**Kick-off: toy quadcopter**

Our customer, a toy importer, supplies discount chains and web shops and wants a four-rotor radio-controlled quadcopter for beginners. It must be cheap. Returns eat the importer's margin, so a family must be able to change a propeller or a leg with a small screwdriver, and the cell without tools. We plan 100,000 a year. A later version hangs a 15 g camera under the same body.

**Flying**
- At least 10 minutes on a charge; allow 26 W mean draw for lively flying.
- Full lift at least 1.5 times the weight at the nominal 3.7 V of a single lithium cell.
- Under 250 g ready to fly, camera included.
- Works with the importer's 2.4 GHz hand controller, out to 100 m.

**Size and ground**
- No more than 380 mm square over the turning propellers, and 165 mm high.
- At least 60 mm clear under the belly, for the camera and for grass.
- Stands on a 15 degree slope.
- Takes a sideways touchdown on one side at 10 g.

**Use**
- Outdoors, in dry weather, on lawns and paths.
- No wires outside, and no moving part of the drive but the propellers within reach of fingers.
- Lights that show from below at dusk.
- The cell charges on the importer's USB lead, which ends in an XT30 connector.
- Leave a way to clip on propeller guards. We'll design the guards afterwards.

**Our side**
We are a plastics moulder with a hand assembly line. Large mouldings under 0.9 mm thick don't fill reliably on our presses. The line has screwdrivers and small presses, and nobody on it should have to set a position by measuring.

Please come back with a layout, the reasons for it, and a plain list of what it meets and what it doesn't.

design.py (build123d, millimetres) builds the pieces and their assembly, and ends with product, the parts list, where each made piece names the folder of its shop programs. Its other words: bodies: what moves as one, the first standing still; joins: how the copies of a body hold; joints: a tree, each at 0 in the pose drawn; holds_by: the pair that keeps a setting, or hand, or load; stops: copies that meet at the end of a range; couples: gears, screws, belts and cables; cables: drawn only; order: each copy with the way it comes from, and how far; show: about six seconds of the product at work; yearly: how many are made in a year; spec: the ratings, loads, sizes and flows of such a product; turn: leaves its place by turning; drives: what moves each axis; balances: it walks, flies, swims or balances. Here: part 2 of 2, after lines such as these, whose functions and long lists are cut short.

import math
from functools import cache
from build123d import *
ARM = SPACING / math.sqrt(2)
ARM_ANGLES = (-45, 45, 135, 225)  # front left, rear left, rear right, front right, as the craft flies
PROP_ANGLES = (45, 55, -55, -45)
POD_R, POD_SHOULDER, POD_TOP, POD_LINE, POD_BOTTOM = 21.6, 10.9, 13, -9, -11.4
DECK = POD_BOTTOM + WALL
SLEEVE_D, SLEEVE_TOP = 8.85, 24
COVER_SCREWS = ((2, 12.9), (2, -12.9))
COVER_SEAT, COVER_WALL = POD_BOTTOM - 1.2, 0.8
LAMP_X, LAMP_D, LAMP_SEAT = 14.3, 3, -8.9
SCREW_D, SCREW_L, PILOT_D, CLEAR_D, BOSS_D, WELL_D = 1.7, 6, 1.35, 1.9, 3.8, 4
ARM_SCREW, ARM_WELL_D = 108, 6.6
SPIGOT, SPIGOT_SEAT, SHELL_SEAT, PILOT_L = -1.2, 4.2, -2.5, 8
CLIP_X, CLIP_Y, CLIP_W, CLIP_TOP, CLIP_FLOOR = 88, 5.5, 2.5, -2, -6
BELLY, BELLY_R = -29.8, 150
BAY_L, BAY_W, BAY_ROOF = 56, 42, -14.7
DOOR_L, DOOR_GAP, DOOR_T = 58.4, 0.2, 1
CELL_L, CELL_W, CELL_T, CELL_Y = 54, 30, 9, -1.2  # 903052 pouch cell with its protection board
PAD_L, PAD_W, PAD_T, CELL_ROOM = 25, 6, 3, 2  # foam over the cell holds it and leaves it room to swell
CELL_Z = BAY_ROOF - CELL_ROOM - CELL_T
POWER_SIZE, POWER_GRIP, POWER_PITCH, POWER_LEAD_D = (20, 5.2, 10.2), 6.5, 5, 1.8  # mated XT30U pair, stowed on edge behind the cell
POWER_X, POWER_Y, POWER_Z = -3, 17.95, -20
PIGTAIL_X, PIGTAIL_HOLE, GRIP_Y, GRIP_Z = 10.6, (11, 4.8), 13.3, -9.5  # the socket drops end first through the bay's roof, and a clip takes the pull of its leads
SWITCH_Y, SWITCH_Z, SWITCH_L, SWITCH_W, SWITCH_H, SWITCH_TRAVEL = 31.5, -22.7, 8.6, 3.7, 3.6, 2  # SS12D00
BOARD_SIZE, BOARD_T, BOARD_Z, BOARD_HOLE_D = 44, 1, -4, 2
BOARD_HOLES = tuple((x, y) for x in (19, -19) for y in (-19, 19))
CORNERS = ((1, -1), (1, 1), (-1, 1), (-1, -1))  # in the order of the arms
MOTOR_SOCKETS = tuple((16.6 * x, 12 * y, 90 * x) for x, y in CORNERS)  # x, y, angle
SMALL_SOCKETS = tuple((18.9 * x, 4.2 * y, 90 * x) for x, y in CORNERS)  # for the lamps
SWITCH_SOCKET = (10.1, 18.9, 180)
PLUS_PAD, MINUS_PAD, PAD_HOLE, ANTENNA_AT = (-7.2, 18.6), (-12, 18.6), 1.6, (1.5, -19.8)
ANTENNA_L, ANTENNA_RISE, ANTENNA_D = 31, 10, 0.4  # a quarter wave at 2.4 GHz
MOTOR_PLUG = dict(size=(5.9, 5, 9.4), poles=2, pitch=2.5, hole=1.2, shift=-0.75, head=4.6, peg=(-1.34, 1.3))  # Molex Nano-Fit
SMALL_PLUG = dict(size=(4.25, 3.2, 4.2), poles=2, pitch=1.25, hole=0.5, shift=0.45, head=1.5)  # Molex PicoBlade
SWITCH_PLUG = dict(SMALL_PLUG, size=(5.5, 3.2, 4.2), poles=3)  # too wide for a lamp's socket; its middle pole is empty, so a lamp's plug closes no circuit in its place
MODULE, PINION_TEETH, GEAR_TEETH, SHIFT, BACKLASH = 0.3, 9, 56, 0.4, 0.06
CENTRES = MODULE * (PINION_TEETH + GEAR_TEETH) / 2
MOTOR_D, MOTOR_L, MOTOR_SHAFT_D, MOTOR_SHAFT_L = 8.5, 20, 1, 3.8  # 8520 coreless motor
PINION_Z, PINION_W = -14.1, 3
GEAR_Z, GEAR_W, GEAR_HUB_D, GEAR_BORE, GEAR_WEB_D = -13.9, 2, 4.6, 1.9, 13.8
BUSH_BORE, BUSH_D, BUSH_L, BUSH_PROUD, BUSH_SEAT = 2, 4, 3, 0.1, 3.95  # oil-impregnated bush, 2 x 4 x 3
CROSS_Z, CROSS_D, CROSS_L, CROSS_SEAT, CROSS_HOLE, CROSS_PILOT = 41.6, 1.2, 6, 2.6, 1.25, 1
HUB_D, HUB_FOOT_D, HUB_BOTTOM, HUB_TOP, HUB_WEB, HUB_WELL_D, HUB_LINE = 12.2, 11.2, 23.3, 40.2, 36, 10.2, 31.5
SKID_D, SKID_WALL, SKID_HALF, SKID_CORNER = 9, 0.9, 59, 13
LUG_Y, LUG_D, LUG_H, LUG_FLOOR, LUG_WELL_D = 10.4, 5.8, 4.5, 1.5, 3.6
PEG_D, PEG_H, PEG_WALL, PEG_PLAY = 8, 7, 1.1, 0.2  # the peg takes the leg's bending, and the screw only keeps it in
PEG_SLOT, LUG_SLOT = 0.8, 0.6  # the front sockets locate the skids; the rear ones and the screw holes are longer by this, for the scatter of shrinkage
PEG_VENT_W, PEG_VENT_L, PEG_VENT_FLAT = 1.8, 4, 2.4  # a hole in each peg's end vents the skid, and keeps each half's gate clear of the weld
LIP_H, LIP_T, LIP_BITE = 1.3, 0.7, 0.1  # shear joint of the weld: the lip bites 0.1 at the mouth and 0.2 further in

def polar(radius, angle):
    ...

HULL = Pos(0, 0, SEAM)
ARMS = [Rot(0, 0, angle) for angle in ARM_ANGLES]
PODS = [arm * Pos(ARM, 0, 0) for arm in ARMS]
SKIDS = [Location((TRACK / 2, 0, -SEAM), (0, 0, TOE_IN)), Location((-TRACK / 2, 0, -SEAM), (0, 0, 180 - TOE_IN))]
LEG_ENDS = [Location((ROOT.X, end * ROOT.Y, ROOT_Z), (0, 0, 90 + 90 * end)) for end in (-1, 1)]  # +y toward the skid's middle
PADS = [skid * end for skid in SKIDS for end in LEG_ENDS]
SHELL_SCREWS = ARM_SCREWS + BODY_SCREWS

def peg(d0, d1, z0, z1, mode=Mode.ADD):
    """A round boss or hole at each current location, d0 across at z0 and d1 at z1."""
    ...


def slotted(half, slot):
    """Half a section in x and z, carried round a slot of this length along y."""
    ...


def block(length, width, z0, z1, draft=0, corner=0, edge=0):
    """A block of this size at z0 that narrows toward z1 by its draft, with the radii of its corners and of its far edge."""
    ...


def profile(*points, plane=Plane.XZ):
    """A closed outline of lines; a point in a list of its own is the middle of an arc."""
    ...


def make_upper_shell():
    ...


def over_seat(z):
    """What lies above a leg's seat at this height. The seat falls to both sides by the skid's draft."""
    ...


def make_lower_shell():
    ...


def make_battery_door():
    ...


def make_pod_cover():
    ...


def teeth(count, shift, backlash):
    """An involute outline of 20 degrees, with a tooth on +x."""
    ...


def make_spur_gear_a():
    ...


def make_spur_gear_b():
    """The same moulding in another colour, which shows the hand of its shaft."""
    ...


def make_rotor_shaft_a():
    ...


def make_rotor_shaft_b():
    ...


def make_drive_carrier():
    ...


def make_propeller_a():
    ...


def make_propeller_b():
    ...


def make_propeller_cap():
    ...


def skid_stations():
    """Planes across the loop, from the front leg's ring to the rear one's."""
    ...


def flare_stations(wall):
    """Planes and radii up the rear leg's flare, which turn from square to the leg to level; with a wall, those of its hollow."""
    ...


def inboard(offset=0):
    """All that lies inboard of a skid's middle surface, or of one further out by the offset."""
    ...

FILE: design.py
@cache
def skid_body(wall):
    """A whole skid with its flares, lugs and pegs; with a wall, its hollow."""
    with BuildPart() as flare:
        add(Solid.make_loft([Wire.make_circle(radius, plane) for plane, radius in flare_stations(wall)]))
    with BuildPart() as lug:
        with BuildSketch():
            with Locations((0, LUG_Y - 2.5)):
                SlotCenterToCenter(5, LUG_D, 90)
        extrude(amount=-LUG_H)
    with BuildPart() as body:
        add(Solid.make_loft([Wire.make_circle(SKID_D / 2 - wall, plane) for plane in skid_stations()]))
        add([flare.part, flare.part.mirror(Plane.XZ)])
        with Locations(*LEG_ENDS):
            if wall:
                add(over_seat(-PEG_WALL), mode=Mode.SUBTRACT)
                peg(PEG_D - 2 * PEG_WALL, PEG_D - 2 * PEG_WALL, -PEG_WALL - 1, PEG_H - PEG_WALL)
            else:
                add(lug.part)
                add(over_seat(0), mode=Mode.SUBTRACT)
                peg(PEG_D, PEG_D, -0.5, PEG_H - 0.5)
                peg(PEG_D, PEG_D - 1, PEG_H - 0.5, PEG_H)
    return body.part


def peg_vent(top):
    """The six-sided hole through a peg's end, carried up to this height."""
    x, point, flat = PEG_VENT_W / 2, PEG_VENT_L / 2, PEG_VENT_FLAT / 2
    outline = profile((0, -point), (x, -flat), (x, flat), (0, point), (-x, flat), (-x, -flat), plane=Plane.XY.offset(PEG_H - 2 * PEG_WALL))
    return Solid.extrude(outline.face(), (0, 0, top - PEG_H + 2 * PEG_WALL))


@cache
def skid_room():
    """The hollow of a skid with its vents, and the wells for its screws."""
    well = profile((0, 1), (CLEAR_D / 2, 0.5), (CLEAR_D / 2, -LUG_FLOOR), (LUG_WELL_D / 2, -LUG_FLOOR), (LUG_WELL_D / 2, -LUG_H - 0.3), (0, -LUG_H - 1))
    with BuildPart() as room:
        add(skid_body(SKID_WALL))
        with Locations(*LEG_ENDS):
            add(peg_vent(PEG_H + 0.5))
        with Locations(*(end * Pos(0, LUG_Y) for end in LEG_ENDS)):
            add(slotted(well.face(), LUG_SLOT))
    return room.part


@cache
def weld_lips():
    """The outer half's lips along both seams, round the loop and up each flare. They locate the inner half, and melt into its wall as it is driven home."""
    def section(plane, bore, edge):
        root = math.sqrt(2 * bore * LIP_T) + 0.1
        corners = ((0.2, LIP_BITE + 0.01), (0.4 - LIP_H, LIP_BITE - 0.02), (-LIP_H, -0.25), (-LIP_H, 0.07 - LIP_T), (root, -LIP_T))
        return Wire.make_polygon([plane.from_local_coords((x, edge * (bore + y))) for x, y in (*corners, (root - 0.3, -0.25))])

    lips = []
    for edge in (1, -1):
        flare = Solid.make_loft([section(plane, bore, edge) for plane, bore in flare_stations(SKID_WALL)[:-1]])
        lips += [Solid.make_loft([section(plane, SKID_D / 2 - SKID_WALL, edge) for plane in skid_stations()]), flare, flare.mirror(Plane.XZ)]
    return lips


def make_skid_half(side):
    """Moulded in halves and welded, since a solid round of this size would sink and weigh too much"""
    with BuildPart() as half:
        add(skid_body(0))
        add(inboard(), mode=Mode.SUBTRACT if side > 0 else Mode.INTERSECT)
        add(skid_room(), mode=Mode.SUBTRACT)
        if side > 0:
            add(weld_lips())
    return half.part


def make_skid_outer_half():
    return make_skid_half(1)


def make_skid_inner_half():
    return make_skid_half(-1)


# ---------------------------------------------------------------- flight board

def end_pole(plug):
    """How far a plug's first and last poles lie from its middle."""
    return (plug["poles"] - 1) * plug["pitch"] / 2


def socket_holes(plug):
    """Place and diameter of the holes for a header's pins, and for its keying peg if it has one."""
    pins = [((k * plug["pitch"] - end_pole(plug), 0), plug["hole"]) for k in range(plug["poles"])]
    return pins + ([((0, plug["peg"][0]), plug["peg"][1])] if "peg" in plug else [])


BOARD_SOCKETS = [*((MOTOR_PLUG, *at) for at in MOTOR_SOCKETS), *((SMALL_PLUG, *at) for at in SMALL_SOCKETS), (SWITCH_PLUG, *SWITCH_SOCKET)]


def make_flight_board():
    with BuildPart() as board:
        add(block(BOARD_SIZE, BOARD_SIZE, 0, BOARD_T, 0, 2))
        with Locations(*BOARD_HOLES):
            peg(BOARD_HOLE_D, BOARD_HOLE_D, 0, BOARD_T, Mode.SUBTRACT)
        for plug, x, y, angle in BOARD_SOCKETS:
            for place, d in socket_holes(plug):
                with Locations(Location((x, y, 0), (0, 0, angle)) * Pos(*place)):
                    peg(d, d, 0, BOARD_T, Mode.SUBTRACT)
        with Locations(PLUS_PAD, MINUS_PAD):
            peg(PAD_HOLE, PAD_HOLE, 0, BOARD_T, Mode.SUBTRACT)
        with Locations(ANTENNA_AT):
            peg(ANTENNA_D + 0.1, ANTENNA_D + 0.1, 0, BOARD_T, Mode.SUBTRACT)
    return board.part


# ---------------------------------------------------------------- bought parts

def make_screw(d, length):
    """Pan-head tapping screw with a cross recess."""
    head, high = 0.95 * d, 0.83 * d
    with BuildPart() as screw:
        revolve(profile((0, -length), (0.09 * d, -length), (d / 2, 0.8 * d - length), (d / 2, 0), (head, 0), (head, 0.4 * d), [(0.87 * d, 0.67 * d)], (0.64 * d, high), (0, high)))
        with PolarLocations(0, 2, angular_range=180):
            add(block(1.1 * d, 0.25 * d, high, 0.4 * high, 5), mode=Mode.SUBTRACT)
    return screw.part


def make_motor():
    with BuildPart() as can:
        peg(MOTOR_D, MOTOR_D, 0, MOTOR_L)
        chamfer(can.edges().filter_by(GeomType.CIRCLE), 0.3)
        peg(MOTOR_D - 1, MOTOR_D - 1, 1.5, MOTOR_L - 3, Mode.SUBTRACT)
        peg(MOTOR_SHAFT_D + 0.04, MOTOR_SHAFT_D + 0.04, 0, MOTOR_L - 1, Mode.SUBTRACT)
    return can.part


def make_motor_rotor():
    """With its brass pinion, which the motor's maker presses on while the shaft can still be backed."""
    with BuildPart() as rotor:
        peg(MOTOR_SHAFT_D, MOTOR_SHAFT_D, -MOTOR_SHAFT_L, MOTOR_L - 1.2)
        peg(MOTOR_D - 1.3, MOTOR_D - 1.3, 1.55, MOTOR_L - 3.05)
        extrude(teeth(PINION_TEETH, SHIFT, 0).moved(Pos(0, 0, PINION_Z - DECK)), PINION_W, dir=(0, 0, 1))
    return rotor.part


def make_bushing():
    with BuildPart() as bush:
        peg(BUSH_D, BUSH_D, 0, BUSH_L)
        peg(BUSH_BORE, BUSH_BORE, 0, BUSH_L, Mode.SUBTRACT)
        chamfer(bush.edges().filter_by(GeomType.CIRCLE), 0.15)
    return bush.part


def make_cell():
    with BuildPart() as cell:
        add(block(CELL_L, CELL_W, 0, CELL_T))
        fillet(cell.edges(), 0.8)
    return cell.part


def make_cell_pad():
    """Drawn at its free thickness; the cell squeezes it by a third."""
    with BuildPart() as pad:
        add(block(PAD_W, PAD_L, 0, -PAD_T))
    return pad.part


def make_lamp():
    """3 mm LED."""
    with BuildPart() as lamp:
        revolve(profile((0, 0), (1.9, 0), (1.9, 1), (LAMP_D / 2, 1), (LAMP_D / 2, 3.66), [(1.06, 4.72)], (0, 5.16)))
        with Locations((1.25, 0), (-1.25, 0)):
            add(block(0.5, 0.5, -4, 0))
    return lamp.part


def make_aerial():
    """Solid wire, soldered into the board and laid over toward the nose."""
    with BuildPart() as aerial:
        with BuildLine(Plane.YZ) as path:
            FilletPolyline((0, -BOARD_T - 0.5), (0, ANTENNA_RISE), (ANTENNA_RISE - ANTENNA_L, ANTENNA_RISE), radius=3)
        with BuildSketch(Plane.XY.offset(-BOARD_T - 0.5)):
            Circle(ANTENNA_D / 2)
        sweep(path=path.wire())
    return aerial.part


def make_switch():
    with BuildPart() as case:
        add(block(SWITCH_L, SWITCH_W, 0, SWITCH_H))
        add(block(4 + SWITCH_TRAVEL, 2.6, 0.4, 2.4), mode=Mode.SUBTRACT)
        add(block(1.8 + SWITCH_TRAVEL, 1.7, 0, 0.4), mode=Mode.SUBTRACT)
        with Locations((-2.5, 0), (0, 0), (2.5, 0)):
            add(block(0.6, 0.4, SWITCH_H, SWITCH_H + 3))
    return case.part


def make_switch_slider():
    with BuildPart() as slider:
        add(block(4, 2.54, 0.43, 2.37))
        add(block(1.5, 1.5, -5, 0.43))
    return slider.part


def make_socket(plug):
    """A keyed header that stands on z = 0, its pins through the board."""
    length, width, height = plug["size"]
    with BuildPart() as socket:
        with Locations((0, plug["shift"])):
            add(block(length, width, 0, height))
            add(block(length - 1, width - 1, 0.3 * height, height), mode=Mode.SUBTRACT)
        with Locations((0, plug["shift"] + width / 2)):
            add(block(1, 1, 0.3 * height, height), mode=Mode.SUBTRACT)
        for place, d in socket_holes(plug):
            with Locations(place):
                peg(d - 0.1, d - 0.1, -BOARD_T - 1.2, 0)
    return socket.part


def make_plug(plug):
    length, width, height = plug["size"]
    with BuildPart() as body:
        with Locations((0, plug["shift"])):
            add(block(length - 0.96, width - 0.96, 0.3 * height, height))
            add(block(length, width, height, height + plug["head"], 0, 0.5))
        with Locations((0, plug["shift"] + width / 2 - 0.5)):
            add(block(0.9, 0.9, 0.3 * height, height))
    return body.part


def power_section(inset):
    """The XT30's keyed outline in y and z: chamfered at the minus pole below, square at the plus pole above."""
    y, z, key = POWER_SIZE[1] / 2 - inset, POWER_SIZE[2] / 2 - inset, 1.4 - inset / 2
    return profile((y, z), (-y, z), (-y, key - z), (key - y, -z), (y - key, -z), (y, key - z), plane=Plane.YZ)


def make_battery_socket():
    """The craft's half, on its flying leads."""
    mouth = POWER_GRIP - POWER_SIZE[0] / 2
    with BuildPart() as socket:
        extrude(power_section(0).moved(Pos(mouth, 0)), POWER_SIZE[0] - POWER_GRIP, dir=(1, 0, 0))
        extrude(power_section(0.5).moved(Pos(mouth, 0)), POWER_GRIP, dir=(1, 0, 0), mode=Mode.SUBTRACT)
    return socket.part


def make_battery_plug():
    """The cell's half."""
    mouth = POWER_GRIP - POWER_SIZE[0] / 2
    with BuildPart() as plug:
        extrude(power_section(0).moved(Pos(mouth, 0)), POWER_GRIP, dir=(-1, 0, 0))
        extrude(power_section(0.48).moved(Pos(mouth, 0)), POWER_GRIP, dir=(1, 0, 0))
    return plug.part


# ---------------------------------------------------------------- where the copies stand

ROTORS = [HULL * Pos(*polar(ARM, arm)) * Rot(0, 0, angle) for arm, angle in zip(ARM_ANGLES, PROP_ANGLES)]
DRIVES = [HULL * pod for pod in PODS]
MOTORS = [pod * Pos(-CENTRES, 0, DECK) for pod in DRIVES]
LAMPS = [pod * Location((LAMP_X, 0, LAMP_SEAT + 1), (180, 0, 90)) for pod in DRIVES]
BOARD = HULL * Pos(0, 0, BOARD_Z)
MOTOR_PLUGS = [BOARD * Location((x, y, BOARD_T), (0, 0, angle)) for x, y, angle in MOTOR_SOCKETS]
SMALL_PLUGS = [BOARD * Location((x, y, BOARD_T), (0, 0, angle)) for x, y, angle in SMALL_SOCKETS]
SWITCH_INLET = BOARD * Location((*SWITCH_SOCKET[:2], BOARD_T), (0, 0, SWITCH_SOCKET[2]))
POWER = HULL * Pos(POWER_X, POWER_Y, POWER_Z)
SWITCH = HULL * Pos(0, SWITCH_Y, SWITCH_Z)
UPWARD = Rot(180, 0, 0)

if __name__ == "__main__":
    screw, cross_screw = make_screw(SCREW_D, SCREW_L), make_screw(CROSS_D, CROSS_L)
    cover, carrier, bushing = make_pod_cover(), make_drive_carrier(), make_bushing()
    shaft_a, shaft_b, gear_a, gear_b = make_rotor_shaft_a(), make_rotor_shaft_b(), make_spur_gear_a(), make_spur_gear_b()
    propeller_a, propeller_b, cap = make_propeller_a(), make_propeller_b(), make_propeller_cap()
    outer, inner = make_skid_outer_half(), make_skid_inner_half()
    motor, rotor, lamp = make_motor(), make_motor_rotor(), make_lamp()
    motor_socket, motor_plug, small_socket, small_plug = make_socket(MOTOR_PLUG), make_plug(MOTOR_PLUG), make_socket(SMALL_PLUG), make_plug(SMALL_PLUG)
    assembly = Compound(children=[
        HULL * make_lower_shell(),  # Lower shell-1
        HULL * make_upper_shell(),  # Upper shell-1
        HULL * make_battery_door(),  # Battery door-1
        *[pod * cover for pod in DRIVES],  # Pod cover
        *[HULL * skid * outer for skid in SKIDS],  # Skid outer half
        *[HULL * skid * inner for skid in SKIDS],  # Skid inner half
        *[pod * carrier for pod in DRIVES],  # Drive carrier
        *[pod * Pos(0, 0, z) * bushing for pod in DRIVES for z in (POD_BOTTOM - BUSH_PROUD, SLEEVE_TOP + BUSH_PROUD - BUSH_L)],  # Bushing
        *[place * motor for place in MOTORS[0::2]],  # Motor A
        *[place * rotor for place in MOTORS[0::2]],  # Motor A rotor
        *[place * motor for place in MOTORS[1::2]],  # Motor B
        *[place * rotor for place in MOTORS[1::2]],  # Motor B rotor
        *[pod * Location((0, 0, GEAR_Z), (0, 0, 180 / GEAR_TEETH)) * gear_a for pod in DRIVES[0::2]],  # Spur gear A
        *[pod * Location((0, 0, GEAR_Z), (0, 0, 180 / GEAR_TEETH)) * gear_b for pod in DRIVES[1::2]],  # Spur gear B
        *[place * shaft_a for place in ROTORS[0::2]],  # Rotor shaft A
        *[place * shaft_b for place in ROTORS[1::2]],  # Rotor shaft B
        *[place * propeller_a for place in ROTORS[0::2]],  # Propeller A
        *[place * propeller_b for place in ROTORS[1::2]],  # Propeller B
        *[place * Location((0, CROSS_SEAT, CROSS_Z), (-90, 0, 0)) * cross_screw for place in ROTORS],  # Propeller screw
        *[place * Pos(0, 0, HUB_TOP) * cap for place in ROTORS],  # Propeller cap
        BOARD * make_flight_board(),  # Flight board-1
        *[place * motor_socket for place in MOTOR_PLUGS],  # Motor socket
        *[place * motor_plug for place in MOTOR_PLUGS],  # Motor plug
        *[place * small_socket for place in SMALL_PLUGS],  # Signal socket
        *[place * small_plug for place in SMALL_PLUGS],  # Signal plug
        SWITCH_INLET * make_socket(SWITCH_PLUG),  # Switch socket-1
        SWITCH_INLET * make_plug(SWITCH_PLUG),  # Switch plug-1
        BOARD * Pos(*ANTENNA_AT, BOARD_T) * make_aerial(),  # Aerial-1
        POWER * make_battery_socket(),  # Battery socket-1
        POWER * make_battery_plug(),  # Battery plug-1
        HULL * Pos(0, CELL_Y, CELL_Z) * make_cell(),  # Battery-1
        HULL * Pos(0, CELL_Y, BAY_ROOF) * make_cell_pad(),  # Battery pad-1
        SWITCH * make_switch(),  # Power switch-1
        SWITCH * Pos(-SWITCH_TRAVEL / 2, 0, 0) * make_switch_slider(),  # Power switch slider-1
        *[place * lamp for place in LAMPS],  # Lamp
        *[HULL * Pos(x, y, z + SHELL_SEAT) * UPWARD * screw for x, y, z in SHELL_SCREWS],  # Shell screw
        *[pod * Pos(x, y, COVER_SEAT) * UPWARD * screw for pod in DRIVES for x, y in COVER_SCREWS],  # Cover screw
        *[HULL * pad * Pos(0, LUG_Y, -LUG_FLOOR) * UPWARD * screw for pad in PADS],  # Leg screw
        *[BOARD * Pos(x, y, BOARD_T) * screw for x, y in BOARD_HOLES],  # Board screw
    ])


# ---------------------------------------------------------------- product

def rounded(vector):
    return [round(v, 3) for v in vector]


def at(place, *point):
    return rounded((place * Pos(*point)).position)


def way(place, *direction):
    return rounded(((place * Pos(*direction)).position - place.position).normalized())


def lead(d, colour, *stations):
    """A wire through stations of (place, point, direction)."""
    return {"d": d, "finish": f"{colour} plastic", "through": [["frame", at(place, *point), way(place, *direction)] for place, point, direction in stations]}


def plug_top(place, plug, pole, clear=0):
    return place, (pole * end_pole(plug), plug["shift"], plug["size"][2] + plug["head"] + clear), (0, 0, -1)


def arm_leads(k):
    """The motor pair and the lamp pair of one arm. They pass on either side of its screw tower, and lie in its clips."""
    pod, arm, leads = DRIVES[k], HULL * ARMS[k], []
    flank, inward = -CORNERS[k][0] * CORNERS[k][1], (-1, 0, 0)
    for pole, colour in zip((-1, 1), ("red", "blue") if k % 2 == 0 else ("white", "black")):
        y = -flank * CLIP_Y + 0.6 * pole
        leads.append(lead(1.1, colour, (pod, (-CENTRES - 1, 1.2 * pole, DECK + MOTOR_L), (-0.7, 0, 0.7)), (pod, (-CENTRES - 5, pole - 0.5 * flank, 10.7), inward),
                          (pod, (-21.5, 0.7 * pole - 2.5 * flank, 5.6), (-0.7, -0.3 * flank, -0.7)), (arm, (ARM_SCREW, y, 0), (-1, 0, -0.3)), (arm, (CLIP_X, y, CLIP_FLOOR + 1.5), inward),
                          (arm, (67, y - 2 * flank, 1.5), (-1, 0, 0.45)), (arm, (44, 0.7 * pole - 3 * flank, 12), (-1, 0.3 * flank, 0.4)), (arm, (27, 3.2 * flank + pole, 16.5), (-1, 0.2 * flank, 0)),
                          plug_top(MOTOR_PLUGS[k], MOTOR_PLUG, pole)))
    for pole, colour in zip((-1, 1), ("red", "black")):
        y = flank * CLIP_Y + 0.4 * pole
        leads.append(lead(0.6, colour, (LAMPS[k], (1.25 * pole, 0, -4), (0, 0, -1)), (pod, (9, 5 * flank + 0.6 * pole, 2), (-1, 0.6 * flank, 0)), (pod, (-CENTRES, 8 * flank + 0.4 * pole, 2), inward),
                          (arm, (ARM_SCREW, y, -1), (-1, 0, -0.2)), (arm, (CLIP_X, y, CLIP_FLOOR + 1.5), inward), (arm, (67, y + 2 * flank, -1), (-1, 0.05 * flank, 0.2)),
                          (arm, (38, 10 * flank + 0.4 * pole, 4.5), (-1, 0.05 * flank, 0.2)), (arm, (21, 10.8 * flank + 0.6 * pole, 7), inward), plug_top(SMALL_PLUGS[k], SMALL_PLUG, pole)))
    return leads


def body_leads():
    """The cell's pair; the socket's flying pair, whose slack lies under the board; and the switch's pair on the pins that its slider closes toward +x."""
    leads, end = [], POWER_SIZE[0] / 2
    for pole, colour, (x, y) in ((1, "red", PLUS_PAD), (-1, "black", MINUS_PAD)):
        z, wide = pole * POWER_PITCH / 2, 1.2 * pole
        leads.append(lead(POWER_LEAD_D, colour, (HULL, (-22.5, CELL_Y + CELL_W / 2, POWER_Z - 2.9 + 1.1 * pole), (0.7, 1, 0)), (POWER, (-end, 0, z), (1, 0, 0))))
        leads.append(lead(POWER_LEAD_D, colour, (BOARD, (x, y, BOARD_T), (0, 0, -1)), (HULL, (x, GRIP_Y, GRIP_Z), (0, -1, 0)), (HULL, (x, 6, GRIP_Z), (0, -1, 0)),
                          (HULL, (2, -4.5 + 2 * wide, GRIP_Z), (1, 0, 0)), (HULL, (16 - wide, 6, GRIP_Z + 2), (0, 1, 0)),
                          (HULL, (14.5 - wide, 16, GRIP_Z - 2 - wide / 2), (-0.2, 0.6, -1)), (POWER, (end, 0, z), (-1, 0, 0))))
        leads.append(lead(0.6, "red", (SWITCH, (1.25 * pole + 1.25, 0, SWITCH_H + 3), (0, 0, 1)), (HULL, (5 + pole, 28, 1), (0.3, -0.3, 1)), (HULL, (9 + 0.7 * pole, 23, 6.5), (0.3, -1, 0)),
                          plug_top(SWITCH_INLET, SWITCH_PLUG, -pole)))
    return leads


def copies(name, count):
    return [f"{name}-{k + 1}" for k in range(count)]


def handed(name, k):
    """The copy on arm k of a piece that comes in an A and a B kind."""
    return f"{name.format('AB'[k % 2])}-{k // 2 + 1}"


def put(names, direction, travel):
    return {"put": names if isinstance(names, list) else [names], "from": direction, "travel": travel}


def bought(name, finish, material, grams):
    return {"bought": name, "finish": finish, "material": material, "grams": grams}


def moulded(folder, material="ABS", finish="black plastic"):
    return {"folder": folder, "material": material, "finish": finish}


MOTOR_NAME = "coreless brushed DC motor 8520, 8.5 x 20 mm, 3.7 V 5 W, 40000 rpm loaded, with 9-tooth brass pinion of module 0.3, 155 mm leads of 24 AWG, "
NAMES = ("front left", "rear left", "rear right", "front right")
UP, DOWN, RATIO = [0, 0, 1], [0, 0, -1], GEAR_TEETH / PINION_TEETH
SWITCH_NAME = "slide switch SS12D00, 30 V 0.3 A"
TAPPING = {"bought": f"TAPPING {SCREW_D}x{SCREW_L}"}

product = {
    "name": "Toy quadcopter",
    "yearly": 100000,
    "pieces": {
        "Lower shell": moulded("lower_shell"),
        "Upper shell": moulded("upper_shell"),
        "Battery door": moulded("battery_door"),
        "Pod cover": moulded("pod_cover", "PP"),
        "Skid outer half": moulded("skid_outer_half", "PP"),
        "Skid inner half": moulded("skid_inner_half", "PP"),
        "Drive carrier": moulded("drive_carrier", "PA6-GF30"),
        "Spur gear A": moulded("spur_gear_a", "acetal (POM)", "red plastic"),
        "Spur gear B": moulded("spur_gear_b", "acetal (POM)", "white plastic"),
        "Propeller A": moulded("propeller_a", "PP"),
        "Propeller B": moulded("propeller_b", "PP"),
        "Propeller cap": moulded("propeller_cap"),
        "Rotor shaft A": {"folder": "rotor_shaft_a", "material": "stainless steel 420", "finish": "stainless steel"},
        "Rotor shaft B": {"folder": "rotor_shaft_b", "material": "stainless steel 420", "finish": "stainless steel"},
        "Flight board": {"folder": "flight_board", "material": "FR4", "finish": "green plastic"},
        "Bushing": bought("oil-impregnated sintered bronze bush 2 x 4 x 3", "bronze", "sintered bronze", 0.19),
        "Motor A": bought(MOTOR_NAME + "red and blue", "nickel", "steel", 4.8),
        "Motor A rotor": bought(MOTOR_NAME + "red and blue", "brass", "steel", 1.2),
        "Motor B": bought(MOTOR_NAME + "white and black", "nickel", "steel", 4.8),
        "Motor B rotor": bought(MOTOR_NAME + "white and black", "brass", "steel", 1.2),
        "Motor socket": bought("Molex Nano-Fit header 105309, 2 poles, 6.5 A", "black plastic", "PA6", 0.25),
        "Motor plug": bought("Molex Nano-Fit plug 105307, 2 poles, 6.5 A", "black plastic", "PA6", 0.25),
        "Signal socket": bought("Molex PicoBlade header 53047-0210, 2 poles, 1 A", "white plastic", "PA6", 0.05),
        "Signal plug": bought("Molex PicoBlade plug 51021-0200, 2 poles, 1 A", "white plastic", "PA6", 0.04),
        "Switch socket": bought("Molex PicoBlade header 53047-0310, 3 poles, 1 A", "white plastic", "PA6", 0.07),
        "Switch plug": bought("Molex PicoBlade plug 51021-0300, 3 poles, 1 A", "white plastic", "PA6", 0.05),
        "Battery socket": bought("XT30U-M socket on 90 mm flying leads of 20 AWG, 15 A", "yellow plastic", "PA6", 0.8),
        "Battery plug": bought("XT30U-F plug, 15 A", "yellow plastic", "PA6", 0.9),
        # The thermistor sits on the pack's own protection board, so only two leads leave the pack.
        "Battery": bought("lithium polymer battery 903052, 3.7 V 1.8 Ah 15 C, with protection board and thermistor", "aluminium", "aluminium", 31),
        "Battery pad": bought("self-adhesive soft polyurethane foam tape, 6 x 3 mm, 25 long, 40 kPa at a third squeezed", "black rubber", "foam", 0.03),
        "Power switch": bought(SWITCH_NAME, "steel", "steel", 0.25),
        "Power switch slider": bought(SWITCH_NAME, "black plastic", "PA6", 0.05),
        "Aerial": bought("solid tinned copper wire, 26 AWG", "nickel", "copper", 0.04),
        "Lamp": {"bought": "LED 3"},
        "Propeller screw": {"bought": f"TAPPING {CROSS_D}x{CROSS_L}"},
        "Shell screw": TAPPING,
        "Cover screw": TAPPING,
        "Leg screw": TAPPING,
        "Board screw": TAPPING,
    },
    "bodies": {
        "frame": ["Lower shell-1"],
        **{f"{name} rotor": [*(handed(piece, k) for piece in ("Propeller {}", "Rotor shaft {}", "Spur gear {}")), *(f"{piece}-{k + 1}" for piece in ("Propeller cap", "Propeller screw"))] for k, name in enumerate(NAMES)},
        **{f"{name} motor": [handed("Motor {} rotor", k)] for k, name in enumerate(NAMES)},
        "slider": ["Power switch slider-1"],
    },
    "joins": [
        *([f"Bushing-{k + 1}", f"Drive carrier-{k // 2 + 1}", "press"] for k in range(8)),
        *([handed("Motor {}", k), f"Drive carrier-{k + 1}", "press"] for k in range(4)),
        *([handed("Spur gear {}", k), handed("Rotor shaft {}", k), "press"] for k in range(4)),
        *([handed("Rotor shaft {}", k), handed("Propeller {}", k), "press"] for k in range(4)),
        *([f"Propeller cap-{k + 1}", handed("Propeller {}", k), "press"] for k in range(4)),
        # A skid's halves are welded ultrasonically on a shear joint, in a nest that backs their walls
        *([f"Skid outer half-{n}", f"Skid inner half-{n}", "weld"] for n in (1, 2)),
        *([name, "Lower shell-1", "glue"] for name in (*copies("Lamp", 4), "Power switch-1", "Battery pad-1")),  # the pad sticks by its own adhesive
        *([name, "Flight board-1", "solder"] for name in (*copies("Motor socket", 4), *copies("Signal socket", 4), "Switch socket-1", "Aerial-1")),
        # The plugs hold by their sprung contacts and pull out by hand
        *([f"{kind} plug-{k + 1}", f"{kind} socket-{k + 1}", "press"] for kind, count in (("Motor", 4), ("Signal", 4), ("Switch", 1), ("Battery", 1)) for k in range(count)),
        ["Battery door-1", "Lower shell-1", "snap"],  # two tongues at the rear, the latch at the front
    ],
    "joints": [
        *({"name": f"{name} {part}", "type": "hinge", "on": "frame", "moves": f"{name} {part}", "at": at(places[k], 0, 0, 0), "axis": UP}
          for part, places in (("rotor", ROTORS), ("motor", MOTORS)) for k, name in enumerate(NAMES)),
        {"name": "power", "type": "slide", "on": "frame", "moves": "slider", "at": at(SWITCH, 0, 0, 1), "axis": [1, 0, 0], "range": [0, SWITCH_TRAVEL],
         "holds_by": ["Power switch-1", "Power switch slider-1"]},
    ],
    "stops": [{"joint": "power", "at": end, "between": ["Power switch slider-1", "Power switch-1"]} for end in (0, SWITCH_TRAVEL)],
    "couples": [{"follows": f"{name} motor", "drive": f"{name} rotor", "ratio": -RATIO, "between": [handed("Motor {} rotor", k), handed("Spur gear {}", k)]} for k, name in enumerate(NAMES)],
    # Each motor gives 1.2 mN m at 2 A and 2 mN m at 3.2 A; mesh and bushings pass on 88% of it.
    # With the drop in cell, leads and switches, a propeller lifts by calculation 72 g at 5,700 rpm on a full cell and 61 g at 3.7 V; the craft hovers at about 4,700 rpm.
    "drives": [{"joint": f"{name} rotor", "by": [handed("Motor {}", k), handed("Motor {} rotor", k)], "rated": 0.0066, "peak": 0.011, "speed": 6 * 5700, "brake": False}
               for k, name in enumerate(NAMES)],
    "balances": True,

    # Rails:
    #   VBAT   3.7 V, 8 A at full throttle and 13 A at most, from the cell through its protection board, the XT30 pair, the 20 AWG flying leads (red from the plus pole to J1.1) and the 15 A fuse F1
    #   VSW    3.7 V, 76 mA, from VBAT through the power switch, its 0.6 mm pair and the outer poles of the three-pole J10
    #   +3V0   3.0 V, 36 mA, from VSW through the regulator U4, for controller U1, inertial sensor U2, radio U3 and amplifiers U5 to U8
    # Loads:
    #   motors  2 A each (3.2 A in a burst) from VBAT, switched low-side by Q1 to Q4, through J2 to J5 (6.5 A) and a 24 AWG pair in each arm
    #   shunts  10 milliohms under each of Q1 to Q4, each read by one of U5 to U8 (gain 50, so 0.5 V an ampere), whose output goes to an analogue input of U1
    #   lamps   10 mA each from VSW, switched by Q5, through J6 to J9 and a 0.6 mm pair in each arm
    #   aerial  31 mm of wire on the radio's matching network
    # There are no brakes, encoders or fans. With the switch off, resistors pull the gates low and the motors stop; on a lost radio link the firmware stops them.
    # The firmware holds each motor to 3.2 A, and stops all four when one stays at that limit for 0.3 s (a blocked propeller).
    "cables": [*(wire for k in range(4) for wire in arm_leads(k)), *body_leads()],
    "order": [
        *({"group": f"skid {n + 1}", "steps": [{"put": [f"Skid inner half-{n + 1}"]}, put(f"Skid outer half-{n + 1}", way(SKIDS[n], 1, 0, 0), 25)]} for n in range(2)),
        *({"group": f"drive {k + 1}", "steps": [{"put": [f"Drive carrier-{k + 1}"]}, put(f"Bushing-{2 * k + 1}", DOWN, 8), put(f"Bushing-{2 * k + 2}", UP, 8),
                                                put([handed("Motor {}", k), handed("Motor {} rotor", k)], UP, 45)]} for k in range(4)),
        *({"group": f"shaft {k + 1}", "steps": [{"put": [handed("Rotor shaft {}", k)]}, put(handed("Spur gear {}", k), DOWN, 8)]} for k in range(4)),
        {"group": "board", "steps": [{"put": ["Flight board-1"]}, put([*copies("Motor socket", 4), *copies("Signal socket", 4), "Switch socket-1", "Aerial-1"], UP, 8)]},
        {"group": "power", "steps": [{"put": ["Battery socket-1"]}, put("Battery plug-1", [-1, 0, 0], 12)]},  # mated outside the bay, on the flying leads
        {"put": ["Lower shell-1"]},
        put(copies("Lamp", 4), UP, 20),
        put(["Power switch-1", "Power switch slider-1"], UP, 35),
        *(put(f"@drive {k + 1}", UP, 25) for k in range(4)),
        put("@board", UP, 25),
        put(copies("Board screw", 4), UP, 20),
        put(copies("Motor plug", 4) + copies("Signal plug", 4) + ["Switch plug-1"], UP, 15),
        put("Upper shell-1", UP, 35),
        put(copies("Shell screw", 8), DOWN, 40),
        *(put(f"@shaft {k + 1}", DOWN, 65) for k in range(4)),
        put(copies("Propeller A", 2) + copies("Propeller B", 2), UP, 25),
        *(put(f"Propeller screw-{k + 1}", way(ROTORS[k], 0, 1, 0), 15) for k in range(4)),
        put(copies("Propeller cap", 4), UP, 10),
        put(copies("Pod cover", 4), DOWN, 12),  # after the propellers, so that each gear can be held while its propeller goes on
        put(copies("Cover screw", 8), DOWN, 15),
        put("Battery pad-1", DOWN, 20),
        put("@power", DOWN, 25),
        put("Battery-1", DOWN, 18),
        {**put("Battery door-1", [0, -0.92, -0.39], 12), "turn": {"at": at(HULL, 0, BAY_W / 2 - DOOR_GAP, BELLY), "axis": [1, 0, 0], "angle": 23}},
        *(put(f"@skid {n + 1}", DOWN, 25) for n in range(2)),  # last, and from outside: the buyer fits and changes them
        put(copies("Leg screw", 4), DOWN, 15),
    ],
    "show": [
        {"move": {"power": SWITCH_TRAVEL}, "seconds": 0.5},
        {"light": True, "seconds": 0.5},
        {"move": {f"{name} rotor": 360 * (-1) ** (k + 1) for k, name in enumerate(NAMES)}, "seconds": 1.5},
        {"move": {f"{name} rotor": 2880 * (-1) ** (k + 1) for k, name in enumerate(NAMES)}, "seconds": 3.5, "steady": True},
    ],
    "spec": {"grams": 190, "size": [None, None, 148], "volts": 3.7, "watts": 26, "run_hours": 0.17, "use": "toy, outdoor"},
}
